**Background**
Builders of small CNC machines and automation slides need a ball screw with a flanged nut that turns a motor's rotation into carriage travel. Rails guide the carriage, stop the nut turning and take side loads. The maker is a medium-sized machine-parts firm. It has turning, milling, grinding, sheet-metal work, heat treatment and assembly, and regular suppliers of castings, forgings, rolled threads, sintered and moulded parts, springs, coatings and standard parts.

**Goals**
- Stroke of at least 550 mm.
- Carriage speed of at least 220 mm/s from a 3,000 rpm motor.
- At most 1.0 N m to drive 1 kN of thrust, either way.
- 1,000 km of travel at 1 kN.
- No lasting dents in the tracks after 10 kN at standstill, as when the carriage strikes the stop at the motor end.
- Axial play of at most 0.05 mm, and travel error of at most 0.05 mm in 300 mm (class C7).
- Factory cost of at most 70 euros.

**Constraints**
- 5,000 a year.
- Right-hand thread. Overall length 750 mm, with 688 mm between bearing shoulders.
- Motor end: 12 mm h6 journal, 36 mm long, its last 14 mm threaded M12 x 1 for a locknut; then a plain 10 mm h7 stub, 15 mm long, for a clamping coupling.
- Other end: 10 mm h6 journal, 11 mm long, for a 6000 bearing and a DIN 471 circlip. This bearing floats.
- Nut mounting to DIN 69051-5, form B: 28 mm g6 pilot, 32 mm long; flange 48 mm across and 40 mm over its flats; six M5 screws on a 38 mm circle, at 0 and ±45 degrees on each side.
- Nut at most 50 mm long, with an M6 port for a grease nipple in the flange rim.
- Complete mass at most 1.3 kg.
- Chips and coolant mist get past the machine's covers. 
- The motor or its brake holds position, and switches end the travel.

---

## What the axis asks of the screw

The housing, bearings and overall length are fixed. Lead, screw diameter, balls and their return are mine to choose. Thrust is 1 kN while running and 10 kN at standstill. The rails take side loads, so I design for axial force only.

## Lead from the motor, diameter from its neighbours

At 3,000 rpm, or 50 turns a second, a 4 mm lead gives 200 mm/s, which is too slow. A 5 mm lead gives 250 mm/s. At an assumed 90% efficiency it needs 1,000 × 0.005 / (2π × 0.9) = 0.88 N m for 1 kN. A 10 mm lead would need 1.77 N m.

I choose 3.175 mm balls, a stock size. Their groove is 1.31 mm deep. A 14 mm screw would have a root of 11.4 mm, so the groove would cut into the 12 mm journal. A 16 mm screw has a 13.4 mm root, which clears the journal and leaves an unbroken ring at the shoulder. A 20 mm screw is too heavy: its 17.4 mm core alone weighs 1.28 kg over 688 mm, before crests, ends and nut.

The 13.4 mm core whirls at about 5,300 rpm over 688 mm, with one end fixed and one supported: 60/2π × 15.4/L² × d/4 × √(E/ρ). That is well above 3,000 rpm.

## One short nut with little play

Two nuts preloaded against each other would remove the play, but two of this 42 mm nut measure 84 mm and the limit is 50 mm. They would also cost more. I use one nut and make both grooves gothic arches, each of two 1.67 mm arcs that touch the ball at 45 degrees. As drawn, the axial play is 0.04 mm. A plain round groove of the same radius would need 4 × 0.058 = 0.23 mm of axial shift to bring the ball to 45 degrees.

The edges of the shaft's groove are rounded to 0.4 mm. The flanks still reach 70 degrees from the groove's bottom, so a heavily loaded contact has room to spread above 45 degrees.

## Getting the balls back inside a 28 mm barrel

Outside the nut's groove, 4.1 mm of wall is left. A return tube with a 3.4 mm bore and 0.5 mm walls is 4.4 mm across, so it does not fit. A lengthwise 3.4 mm passage to end caps would leave about 0.35 mm on each side.

I therefore return the balls after every turn, through deflectors set in round windows in the wall. An S-shaped channel lifts each ball 1.65 mm, over the shaft's crest, and drops it one lead back. At the top the ball clears the crest by 0.36 mm. The channel's roof lies 11.65 mm from the axis and the deflector's outer face 13.7 mm, which leaves 2 mm of metal.

Two wings on each deflector seat in the idle stretches of the nut's groove. They line up the channel's mouths and stop the deflector moving outward. Retaining compound fills the gap in the window.

## Three circuits

I estimate a static capacity of 13.2 kN for three circuits. Two would give 8.8 kN, short of the 10 kN needed. A fourth would add a deflector and 17 balls for no target.

Each circuit holds 17 balls with about 0.7 mm free. Some 40 of the 51 carry load at once, so 10 kN puts 10,000 / (40 × 0.707) = 354 N on each if they share evenly. The deflectors stand 120 degrees and 6.67 mm apart, which spreads the unloaded gaps around the shaft.

## Steel and process for the long shaft

The shaft is C45. Induction hardening treats the track and leaves the thread and shoulders soft. The hard layer reaches 2 mm below the crest, so about 0.7 mm lies under the groove's root. It stops one lead short of each shoulder. Keeping the nut off those soft ends still leaves 636 mm of stroke.

The blank is turned behind a travelling steady. The first shafts have the groove milled as one helix in one holding. I estimate 12 hours of milling each, or 60,000 hours a year, so production must go to a thread-rolling supplier. Class C7 allows rolling, and the cost aim rules out a ground thread. Either way the groove runs out over both shoulders, above the journals. Reliefs at both shoulders give the grinding wheel room.

## Steel and process for the nut

The nut is case-hardening steel 20MnCr5, turned from bar, milled and drilled. All tapping comes before hardening. The raceway is carburised 0.5 mm deep and lapped, then the pilot and flange face are ground.

The grease port sits at mid-thickness of the flange. A straight drilling from there would come out at the wiper's seat, so the 2 mm feed slants 15 degrees and reaches the idle groove instead.

## Moulded deflectors and wipers

At 15,000 a year, milling S-channels in small steel plugs would work against the cost aim. The deflectors are metal injection moulded in stainless steel 420, hardened and tumbled. The channel opens toward the shaft so that the core can draw.

The wipers are injection moulded acetal, 10,000 a year. A ridge of three quarters of a turn follows the shaft's groove with 0.2 mm clearance. A rubbing seal would keep out finer dirt, but it would add drag and wear. One wiper suits both ends, because the nut's groove passes under the upper flat at mid-length.

## Bought parts

Balls are bought hardened, in sizes from 3.17 to 3.19 mm. Two M3 x 3 set screws hold the wipers, and an M6 x 6 set screw shuts the grease port until a nipple is fitted.

## Order of assembly

1. Wash the lapped nut, gauge both grooves and choose the ball size that leaves 0.01 to 0.04 mm of play (0.025 mm at most with balls over 3.18 mm).
2. Coat each deflector with retaining compound, pass it along the bore and push it outward until its wings seat.
3. Grease the groove and load the three circuits behind a keeper tube.
4. Screw the shaft in, short end first, so that it pushes the tube out.
5. Twist in both wipers until their dimples meet the tapped holes. Tighten the set screws lightly with threadlocker.
6. Grease, plug the port, run the full stroke, and check torque and play.

## Check against the brief

- **Stroke, 550 mm:** met, 636 mm with the nut one lead from each shoulder.
- **Speed, 220 mm/s:** the lead gives 250 mm/s at 3,000 rpm; the ball return is to be tested at that speed.
- **Torque, 1.0 N m:** to be tested. I expect 0.88 N m plus up to 0.05 N m of idle drag.
- **Life, 1,000 km:** to be tested. An estimated dynamic rating of 7.65 kN gives 7.65³ = 448 million turns, or 2,240 km, but a lapped nut has yet to prove that rating.
- **10 kN at standstill:** to be tested. I estimate 4,050 MPa of contact stress at 13.2 kN with the worst ball size and play. Stress follows the cube root of load, so 10 kN gives about 3,690 MPa against 4,200 MPa allowed on a track of at least 58 HRC, which is near the most that C45 gives; if trials fall short, the steel must change. The M12 x 1 thread, about 91 mm² at its root, sees 110 MPa. The support's bearings may allow less than 10 kN and need their own check. A crash at the motor end pulls the flange off its seat, so the six M5 screws carry about 1.7 kN each.
- **Play, 0.05 mm:** to be tested along the full stroke. It is 0.04 mm as drawn, and ball selection aims at no more.
- **Travel error, C7:** to be tested on hardened shafts.
- **Mounting, ends, thread hand and port:** met. Pilot 28 g6 × 32 mm; flange 48 mm, 40 mm over its flats, six 5.5 mm holes for M5 screws at 0 and ±45 degrees on each side, on a 38 mm circle, M6 port in the rim. Right-hand shaft 750 mm long, 688 mm between shoulders; ends 12 h6 × 36 mm with 14 mm of M12 x 1, 10 h7 × 15 mm and 10 h6 × 11 mm with a circlip groove.
- **Chips and coolant mist:** to be tested, since the wipers run 0.2 mm clear of the shaft. Mist can pass that gap; if coolant or rust turns up in the nut, rubbing wipers must replace these.
- **5,000 a year:** to be tested with a rolling supplier; milling cannot reach it at a sensible cost.
- **Nut length, 50 mm:** met, 42 mm.
- **Mass, 1.3 kg:** met, 1.16 kg.
- **Cost, 70 euros:** not costed. A rolled groove, one nut with selected balls and moulded small parts serve it, but suppliers' prices and shop hours must be added up before release.

These weak spots stay open:

- The design depends on a rolling supplier; the milled shaft does not pay. A supplier must first confirm this groove.
- Lapping must remove the feed marks, because an unlapped nut pinches the balls. The small steps at the channel mouths must be blended.
- A rising ball passes the groove's edge with only an estimated 0.06 to 0.1 mm to spare. The tolerances have yet to be summed against it.
- The wipers do not touch the shaft, so fine dust can enter. Overtightened set screws jam them, so a torque must be set.
- A nut run off the end without a keeper tube drops its balls, so a tube must go with each screw.
- A crash at the far end compresses the shaft, which buckles at about 14 kN in the ideal case. That end needs a soft buffer, which isn't in the model; the buyer must be asked to fit one.

design.py (build123d, millimetres) builds the pieces and their assembly, and ends with product, the parts list, where each made piece names the folder of its shop programs. Its other words: bodies: what moves as one, the first standing still; joins: how the copies of a body hold; joints: a tree, each at 0 in the pose drawn; order: each copy with the way it comes from, and how far; show: about six seconds of the product at work; stands: false if it is held, hung or bolted down; mounted: what a wall, door or bench holds; comes_out: pulls right out; part_of: the larger machine; yearly: how many are made in a year; spec: the ratings, loads, sizes and flows of such a product; lead: screwed in along its way.

FILE: design.py
"""Ball screw 16 x 5 x 750 with a flanged nut and three single-turn ball circuits."""
from math import cos, pi, radians, sin, sqrt, tan

from build123d import *


# Ball track: right hand, single start, gothic arch
SCREW_D, LEAD, LENGTH = 16, 5, 750
BALL_D, BALL_CIRCLE = 3.175, 16.6
ARCH_R, CONTACT, AXIAL_PLAY = 1.67, 45, 0.04  # each of the four flanks gives a quarter of the play
ARCH_OUT = (ARCH_R - BALL_D / 2) * cos(radians(CONTACT))  # a flank's centre lies beyond the ball's
ARCH_SIDE = (ARCH_R - BALL_D / 2) * sin(radians(CONTACT)) - AXIAL_PLAY / 4
ACROSS = Plane((0, 0, 0), x_dir=(1, 0, 0), z_dir=(0, -pi * BALL_CIRCLE, -LEAD))  # the arches stand square to the helix
EDGE_R, EDGE_OVER = 0.4, 0.05  # the rounded edges of the shaft's groove run out just over the crest
TRACK_R = BALL_CIRCLE / 2
ARCH = Vector(TRACK_R + ARCH_OUT, -ARCH_SIDE)  # centres of one flank of the shaft's groove and of its edge
EDGE_AT = SCREW_D / 2 + EDGE_OVER - EDGE_R
EDGE = Vector(EDGE_AT, ARCH.Y + sqrt((ARCH_R + EDGE_R) ** 2 - (ARCH.X - EDGE_AT) ** 2))

# Shaft ends
FLOAT_D, FLOAT_L = 10, 11  # h6, for the 6000 bearing of a BF12 support
CLIP_D, CLIP_W, CLIP_AT = 9.6, 1.15, 9.15  # DIN 471 groove, its outer wall from the shoulder
FIXED_D, FIXED_L = 12, 36  # h6, screw end 12 for a BK12 support
LOCK_PITCH, LOCK_L = 1, 14  # M12 x 1 for the support's locknut
STUB_D, STUB_L = 10, 15  # h7, for a clamping coupling
END_CHAMFER, CHAMFER = 0.8, 0.5
UNDERCUT, UNDERCUT_W, UNDERCUT_R = 0.3, 1.5, 0.4  # grinding relief at both bearing shoulders
STUB_Z = LENGTH - STUB_L
SHOULDER_Z = STUB_Z - FIXED_L
UNDERCUTS = [(FLOAT_D / 2 - UNDERCUT, FLOAT_L - UNDERCUT_W), (FIXED_D / 2 - UNDERCUT, SHOULDER_Z)]

# Nut: ball nut 16, DIN 69051-5 form B. z runs from its tail, angles from the upper flat
NUT_D, NUT_L = 27.99, 42  # 28 g6
FLANGE_D, FLANGE_T, FLATS = 48, 10, 40
BOLT_D, BOLT_SINK, BOLT_CIRCLE, BOLT_STEP = 5.5, 6, 38, 45
BOLT_ANGLES = [side + k * BOLT_STEP for side in (90, 270) for k in (-1, 0, 1)]
FLANGE_Z = NUT_L - FLANGE_T
RELIEF_D, RELIEF_W = 27, 1
BORE_D = 17.2
SEAT_D, SEAT_CHAMFER = 21.5, 0.3
SEAT_DEPTH, SEAT_R = 5.2, 0.4
SET_D, SET_PITCH, SET_L, SET_INSET = 3, 0.5, 3, 3.5  # ISO 4026 M3 x 3
SET_KEY, SET_KEY_DEPTH = 1.5, 1.2
SET_Z = (SET_INSET, NUT_L - SET_INSET)
PORT_D, PORT_PITCH, PORT_ANGLE = 6, 1, -67.5  # M6 x 1 for a DIN 71412 grease nipple
PORT_THREAD, PORT_DEPTH, FEED_D, FEED_SLANT = 8, 10.5, 2, 15
BLANK_L, BLANK_KEY, BLANK_KEY_DEPTH, BLANK_SUNK = 6, 3, 2, 0.3  # ISO 4026 M6 x 6 shuts the port until a nipple is fitted
PORT_Z = NUT_L - FLANGE_T / 2
TRACK_Z = NUT_L // 2  # the groove passes under the upper flat at mid-length, so one wiper suits both ends

# Deflectors and balls
CIRCUITS, BALLS, BALL_GAP = 3, 17, 0.02
WINDOW_D, WINDOW_Z, WINDOW_STEP = 10.5, 25, LEAD * (1 + 1 / CIRCUITS)  # H7; from the window nearest the flange
WINDOW_ANGLE = 360 * (WINDOW_Z - TRACK_Z) / LEAD - 180
WINDOWS = [(WINDOW_Z - k * WINDOW_STEP, WINDOW_ANGLE - k * 360 / CIRCUITS) for k in range(CIRCUITS)]
PLUG_SUNK = 0.3  # below the barrel's face
PLUG_PLAY, DRAFT = 0.15, 0.5  # retaining compound fills and seals the gap
WING_FROM, WING_TO = 15, 48
CHANNEL_D, CHANNEL_WALL, CHANNEL_FLARE = 3.4, 2, 10
MOUTH_D = 3.27  # the channel narrows to meet the nut's groove
RETURN_ANGLE, RETURN_LIFT = 27, 1.65  # half the arc of the crossing, and its rise from the ball circle

# Wipers
WIPER_W, WIPER_PLAY, WIPER_GAP = 4.5, 0.15, 0.2  # play in the seat, gap to the shaft
WIPER_R = (SEAT_D - WIPER_PLAY) / 2
WIPER_Z = (SEAT_DEPTH - WIPER_W / 2, NUT_L - SEAT_DEPTH + WIPER_W / 2)
DIMPLE_DEPTH = 0.5  # the set screw's point keys the wiper here
RIDGE_TURNS, RIDGE_Z = 0.75, TRACK_Z % LEAD - WIPER_Z[0]

STATIC_RATING = 13200  # newtons, of the ball track (dynamic 7650); the supports and buckling allow less
NUT_AT = 85  # the nut's tail from the short end
TRAVEL = (FLOAT_L + LEAD - NUT_AT, SHOULDER_Z - LEAD - NUT_L - NUT_AT)  # to one lead from each shoulder


def corner(sketch, r, z):
    return sketch.vertices().sort_by_distance((r, z))[0]


def coil(section, turns, start=0):
    """A section in the XZ plane, or square to the helix, swept along the ball track, which passes +x at z = 0, from `start` turns on."""
    solid = Solid.sweep(section, Edge.make_helix(LEAD, LEAD * turns, TRACK_R), is_frenet=True)
    return Pos(0, 0, LEAD * start) * Rot(0, 0, 360 * start) * solid


def shaft_groove(plane=ACROSS, gap=0):
    """The shaft's gothic arch with its rounded edges, or the section that clears it by `gap`."""
    flank, edge = ARCH_R - gap, EDGE_R + gap
    root = (ARCH.X - sqrt(flank**2 - ARCH_SIDE**2), 0)
    blend = ARCH + (EDGE - ARCH).normalized() * flank
    crest = EDGE + (edge, 0)
    with BuildSketch(plane) as section:
        with BuildLine():
            RadiusArc(root, blend, flank)
            RadiusArc(blend, crest, -edge)
            Polyline(crest, (TRACK_R + gap, EDGE.Y), (TRACK_R + gap, 0))
            mirror(about=Plane.XZ)
        make_face()
    return section.sketch.face()


def nut_groove():
    """The nut's gothic arch."""
    with BuildSketch(ACROSS) as section:
        with Locations((TRACK_R - ARCH_OUT, ARCH_SIDE)):
            Circle(ARCH_R)
        with Locations((TRACK_R - ARCH_OUT, -ARCH_SIDE)):
            Circle(ARCH_R, mode=Mode.INTERSECT)
    return section.sketch.face()


def crossing(angle):
    """How far a ball is through the deflector, from 0 to 1."""
    return min(max((angle + RETURN_ANGLE) / (2 * RETURN_ANGLE), 0), 1)


def ball_centre(angle):
    """A ball's place in a circuit whose deflector lies at +x: it climbs the crest there and drops back one lead."""
    t = crossing(angle)
    r = TRACK_R + RETURN_LIFT * sin(pi * t) ** 2
    crossed = t - sin(2 * pi * t) / (2 * pi)
    return Vector(r * cos(radians(angle)), r * sin(radians(angle)), LEAD * (angle / 360 + 0.5 - crossed))


def circuit():
    """The centres of one circuit's balls, in the order of loading: those in the deflector first."""
    centres = [ball_centre(-180)]
    for k in range(360 * 50):
        point = ball_centre(k / 50 - 180)
        if (point - centres[-1]).length >= BALL_D + BALL_GAP:
            centres.append(point)
    return sorted(centres[:BALLS], key=lambda centre: -centre.X)


def channel_section(angle):
    """The return channel across the ball's way: a flared U that opens toward the shaft."""
    way = (ball_centre(angle + 0.1) - ball_centre(angle - 0.1)).normalized()
    d = MOUTH_D + (CHANNEL_D - MOUTH_D) * sin(pi * crossing(angle))
    with BuildSketch(Plane(ball_centre(angle), x_dir=Vector(1, 0, 0) - way * way.X, z_dir=way)) as section:
        with BuildLine():
            roof = CenterArc((0, 0), d / 2, CHANNEL_FLARE - 90, 180 - 2 * CHANNEL_FLARE)
            Polyline(roof @ 1, roof @ 1 + (roof % 1) * CHANNEL_WALL, roof @ 0 - (roof % 0) * CHANNEL_WALL, roof @ 0)
        make_face()
    return section.sketch.face()


def make_screw_shaft():
    """z runs from the short end. The locknut thread is plain."""
    turn = coil(shaft_groove(), 1)
    steps = [(FLOAT_D, 0, FLOAT_L), (SCREW_D, FLOAT_L, SHOULDER_Z), (FIXED_D, SHOULDER_Z, STUB_Z), (STUB_D, STUB_Z, LENGTH)]
    broken = [(SCREW_D, FLOAT_L), (SCREW_D, SHOULDER_Z), (FIXED_D, STUB_Z)]
    with BuildPart() as shaft:
        with BuildSketch(Plane.XZ) as outline:
            Polygon((0, 0), *[(d / 2, z) for d, *ends in steps for z in ends], (0, LENGTH), align=None)
            for corners, size in ((broken, CHAMFER), ([(FLOAT_D, 0), (STUB_D, LENGTH)], END_CHAMFER)):
                chamfer([corner(outline, d / 2, z) for d, z in corners], size)
            with Locations((CLIP_D / 2, FLOAT_L - CLIP_AT)):
                Rectangle(1, CLIP_W, align=Align.MIN, mode=Mode.SUBTRACT)
            with Locations(UNDERCUTS):
                RectangleRounded(1, UNDERCUT_W, UNDERCUT_R, align=Align.MIN, mode=Mode.SUBTRACT)
        revolve(axis=Axis.Z)
        with Locations([(0, 0, z) for z in range(LEAD, SHOULDER_Z + LEAD, LEAD)]):
            add(turn, mode=Mode.SUBTRACT)
    return shaft.part


def radial(z, angle, r):
    """A plane r from the nut's axis that faces outward."""
    return Plane(Pos(0, 0, z) * Rot(0, 0, angle) * Plane.YZ.offset(r).location)


def grease_feed():
    """The feed slants from the middle of the port, past the wiper's seat, into the idle groove."""
    return Plane(Rot(0, 0, PORT_ANGLE) * Pos((FLANGE_D - PORT_DEPTH) / 2, 0, PORT_Z) * Rot(0, 90 - FEED_SLANT, 0))


def make_nut_body():
    turn = coil(nut_groove(), 1)
    with BuildPart() as nut:
        with BuildSketch(Plane.XZ) as outline:
            Polygon((BORE_D / 2, 0), (NUT_D / 2, 0), (NUT_D / 2, FLANGE_Z), (FLANGE_D / 2, FLANGE_Z),
                    (FLANGE_D / 2, NUT_L), (BORE_D / 2, NUT_L), align=None)
            chamfer([corner(outline, NUT_D / 2, 0), *outline.vertices().group_by(Axis.X)[-1]], CHAMFER)
            with Locations((RELIEF_D / 2, FLANGE_Z - RELIEF_W)):  # grinding relief
                Rectangle(1, RELIEF_W, align=Align.MIN, mode=Mode.SUBTRACT)
            with Locations((0, 0), (0, NUT_L)):  # wiper seats
                RectangleRounded(SEAT_D, 2 * SEAT_DEPTH, SEAT_R, mode=Mode.SUBTRACT)
            chamfer([corner(outline, SEAT_D / 2, z) for z in (0, NUT_L)], SEAT_CHAMFER)
        revolve(axis=Axis.Z)
        Box(FLATS, 2 * FLANGE_D, 3 * NUT_L, mode=Mode.INTERSECT)
        with Locations([Rot(0, 0, angle) * Pos(BOLT_CIRCLE / 2, 0, 0) for angle in BOLT_ANGLES]):
            with Locations(Pos(0, 0, NUT_L), Pos(0, 0, FLANGE_Z) * Rot(180, 0, 0)):
                CounterSinkHole(BOLT_D / 2, BOLT_SINK / 2, counter_sink_angle=90)
        with Locations([(0, 0, z) for z in range(TRACK_Z % LEAD, NUT_L - LEAD, LEAD)]):  # ball groove
            add(turn, mode=Mode.SUBTRACT)
        with BuildSketch(*[radial(z, angle, 0) for z, angle in WINDOWS]):
            Circle(WINDOW_D / 2)
        extrude(amount=NUT_D / 2 + 1, mode=Mode.SUBTRACT)
        with BuildSketch(*[radial(z, 0, 0) for z in SET_Z]):
            Circle(SET_D / 2)
        extrude(amount=FLATS / 2, mode=Mode.SUBTRACT)
        for d, depth in ((PORT_D, PORT_THREAD), (PORT_D - PORT_PITCH, PORT_DEPTH)):
            with BuildSketch(radial(PORT_Z, PORT_ANGLE, FLANGE_D / 2)):
                Circle(d / 2)
            extrude(amount=-depth, mode=Mode.SUBTRACT)
        with BuildSketch(grease_feed()):
            Circle(FEED_D / 2)
        extrude(amount=-NUT_D / 2, mode=Mode.SUBTRACT)
    return nut.part


def winged_plug():
    """A round plug on the +x side of the nut's axis. Its wings seat in the idle groove as a ball does, and line its mouths up."""
    with BuildSketch(Plane.XZ) as section:
        with Locations((TRACK_R, 0)):
            Circle(BALL_D / 2)
    wing = Pos(0, 0, LEAD / 2) * coil(section.sketch.face(), (WING_TO - WING_FROM) / 360, WING_FROM / 360)
    with BuildPart() as plug:
        with BuildSketch(Plane.YZ.offset(WINDOW_D / 2)):
            Circle((WINDOW_D - PLUG_PLAY) / 2)
        extrude(amount=NUT_D / 2, taper=DRAFT)
        Cylinder(NUT_D / 2 - PLUG_SUNK, NUT_L, rotation=(0, 0, 180), mode=Mode.INTERSECT)
        add([wing, Rot(180, 0, 0) * wing])
        Cylinder(BORE_D / 2, NUT_L, rotation=(0, 0, 180), mode=Mode.SUBTRACT)
    return plug.part


def return_channel():
    """The S-shaped way over the shaft's crest, run on along the groove at both ends."""
    sections = [channel_section(angle) for angle in range(-WING_TO, WING_TO + 1, 4)]
    with BuildPart() as channel:
        loft(sections)
    return channel.part


def make_deflector():
    plug, channel = winged_plug(), return_channel()
    with BuildPart() as deflector:
        add(plug)
        add(channel, mode=Mode.SUBTRACT)
    return deflector.part


def dimple(length):
    """The cone of a set screw's point, from the floor of the wiper's dimple outward."""
    point = SET_D / 2 - SET_PITCH
    return Solid.make_cone(point, point + length, length, radial(SET_INSET - WIPER_Z[0], 0, WIPER_R - DIMPLE_DEPTH))


def make_wiper():
    """A ring about z = 0 whose ridge follows the shaft's groove and its rounded edges. Its smaller end, +z, goes in first."""
    ridge = Pos(0, 0, RIDGE_Z) * coil(shaft_groove(Plane.XZ, WIPER_GAP), RIDGE_TURNS)
    bore, end = SCREW_D / 2 + WIPER_GAP, WIPER_W / 2
    with BuildPart() as wiper:
        with BuildSketch(Plane.XZ) as outline:
            Polygon((bore, -end), (WIPER_R, -end), (WIPER_R - WIPER_W * tan(radians(DRAFT)), end), (bore, end), align=None)
            chamfer(corner(outline, WIPER_R, end), SEAT_CHAMFER)
        revolve(axis=Axis.Z)
        add(ridge)
        Cylinder(SEAT_D, WIPER_W, mode=Mode.INTERSECT)
        add(dimple(1), mode=Mode.SUBTRACT)
    return wiper.part


def make_ball():
    with BuildPart() as ball:
        Sphere(BALL_D / 2)
    return ball.part


def headless_screw(d, pitch, length, key, key_depth):
    with BuildPart() as screw:
        Cylinder(d / 2, length, align=(Align.CENTER, Align.CENTER, Align.MAX))
        chamfer(screw.edges().sort_by(Axis.Z)[0], pitch)
        with BuildSketch():
            RegularPolygon(key / 2, 6, major_radius=False)
        extrude(amount=-key_depth, mode=Mode.SUBTRACT)
    return screw.part


def make_set_screw():
    return headless_screw(SET_D, SET_PITCH, SET_L, SET_KEY, SET_KEY_DEPTH)


def make_port_plug():
    return headless_screw(PORT_D, PORT_PITCH, BLANK_L, BLANK_KEY, BLANK_KEY_DEPTH)


# Places. The axis runs toward -y; the shaft is turned so that its groove faces the nut's.
AXIS_Z = FLATS / 2
NUT = Location((0, 0, AXIS_Z), (90, 0, 90))
SHAFT = NUT * Pos(0, 0, -NUT_AT) * Rot(0, 0, -360 * (NUT_AT + TRACK_Z) / LEAD)
DEFLECTORS = [NUT * Pos(0, 0, z) * Rot(0, 0, angle) for z, angle in WINDOWS]
BALL_PLACES = [(place * Pos(centre)).position for place in DEFLECTORS for centre in circuit()]
WIPERS = [NUT * Pos(0, 0, z) * Rot(180 * k, 0, 0) for k, z in enumerate(WIPER_Z)]
SET_SCREWS = [Pos(0, -z, AXIS_Z + WIPER_R - DIMPLE_DEPTH + SET_L) for z in SET_Z]
PORT_PLUG = NUT * radial(PORT_Z, PORT_ANGLE, FLANGE_D / 2 - BLANK_SUNK).location


def through_bore(point, inward):
    """The way out from a place in the nut's wall: toward the axis, then along the bore past the tail."""
    return [list(Vector(-point.X, 0, AXIS_Z - point.Z).normalized() * inward), [0, NUT_L, 0]]


def copies(piece, places):
    return [f"{piece}-{k + 1}" for k in range(len(places))]


if __name__ == "__main__":
    deflector, ball, wiper, set_screw = make_deflector(), make_ball(), make_wiper(), make_set_screw()
    assembly = Compound(children=[
        SHAFT * make_screw_shaft(),  # Screw shaft-1
        NUT * make_nut_body(),  # Nut body-1
        *[place * deflector for place in DEFLECTORS],  # Deflector
        *[Pos(centre) * ball for centre in BALL_PLACES],  # Ball
        *[place * wiper for place in WIPERS],  # Wiper
        *[place * set_screw for place in SET_SCREWS],  # Set screw
        PORT_PLUG * make_port_plug(),  # Port plug-1
    ])

product = {
    "name": "Ball screw 16 x 5 x 750 with flanged nut",
    "yearly": 5000,
    "pieces": {
        "Screw shaft": {"folder": "screw_shaft", "material": "steel C45", "finish": "polished steel"},
        "Nut body": {"folder": "nut_body", "material": "case-hardening steel 20MnCr5", "finish": "ground steel"},
        "Deflector": {"folder": "deflector", "material": "stainless steel 420", "finish": "grey steel"},
        "Wiper": {"folder": "wiper", "material": "acetal (POM)", "finish": "white plastic"},
        "Ball": {"bought": f"BALL {BALL_D}"},  # hardened 100Cr6; each lapped nut gets the size, 3.17 to 3.19, that leaves 0.01 to 0.04 of axial play (0.025 at most with sizes over 3.18)
        "Set screw": {"bought": f"ISO4026 M{SET_D}x{SET_L}", "finish": "blackened steel"},
        "Port plug": {"bought": f"ISO4026 M{PORT_D}x{BLANK_L}", "finish": "blackened steel"},
    },
    "bodies": {"screw": ["Screw shaft-1"],
               "nut": ["Nut body-1", "Port plug-1", *copies("Deflector", DEFLECTORS), *copies("Ball", BALL_PLACES),
                       *copies("Wiper", WIPERS), *copies("Set screw", SET_SCREWS)]},
    # Glue is retaining compound on the deflectors, and a threadlocker that a key undoes on the three screws
    "joins": [[name, "Nut body-1", "glue"] for name in [*copies("Deflector", DEFLECTORS), *copies("Set screw", SET_SCREWS), "Port plug-1"]],
    # The screw has no end stops and does not lock itself: the machine's switches end the travel, and its motor holds the place.
    "joints": [{"name": "feed", "type": "screw", "on": "screw", "moves": "nut", "at": [0, -NUT_L / 2, AXIS_Z], "axis": [0, -1, 0],
                "pitch": LEAD, "range": [360 * mm / LEAD for mm in TRAVEL], "comes_out": True}],
    "order": [
        {"put": ["Nut body-1"]},
        *[{"put": [f"Deflector-{k}"], "path": through_bore((place * Pos(TRACK_R, 0, 0)).position, BORE_D / 2 - 1)}
          for k, place in enumerate(DEFLECTORS, 1)],
        # Grease and a keeper tube, which the shaft pushes out, hold the balls meanwhile
        *[{"put": [f"Ball-{k}"], "path": through_bore(centre, TRACK_R)} for k, centre in enumerate(BALL_PLACES, 1)],
        {"put": ["Screw shaft-1"], "from": [0, -1, 0], "travel": NUT_AT + NUT_L + LEAD, "lead": LEAD, "at": [0, 0, AXIS_Z]},
        {"put": ["Wiper-1"], "from": [0, 1, 0], "travel": NUT_AT + 2 * LEAD, "lead": LEAD, "at": [0, 0, AXIS_Z]},
        {"put": ["Wiper-2"], "from": [0, -1, 0], "travel": LENGTH - NUT_AT - FLANGE_Z, "lead": LEAD, "at": [0, 0, AXIS_Z]},
        {"put": ["Set screw-1", "Set screw-2"], "from": [0, 0, 1], "travel": 15},
        {"put": ["Port plug-1"], "from": list(Plane(PORT_PLUG).z_dir), "travel": 15},
    ],
    "show": [{"move": {"feed": 360 * mm / LEAD}, "seconds": seconds} for mm, seconds in ((10, 1.5), (350, 2.5), (0, 2.5))],
    "stands": False,
    "mounted": ["Screw shaft-1"],  # it turns in the machine's two supports, and the nut is bolted to the carriage
    "part_of": "CNC linear axis",
    "spec": {"size": [FLANGE_D, LENGTH, FLATS], "grams": 1160,
             "mates": [["Nut body-1", "ball nut 16"], ["Nut body-1", "M6"], ["Screw shaft-1", "screw end 12"], ["Screw shaft-1", "shaft seat 6000"]],
             "loads": [{"on": "Nut body-1", "newtons": STATIC_RATING, "way": [0, -1, 0], "at": [0, -FLANGE_Z, AXIS_Z]}]},
}
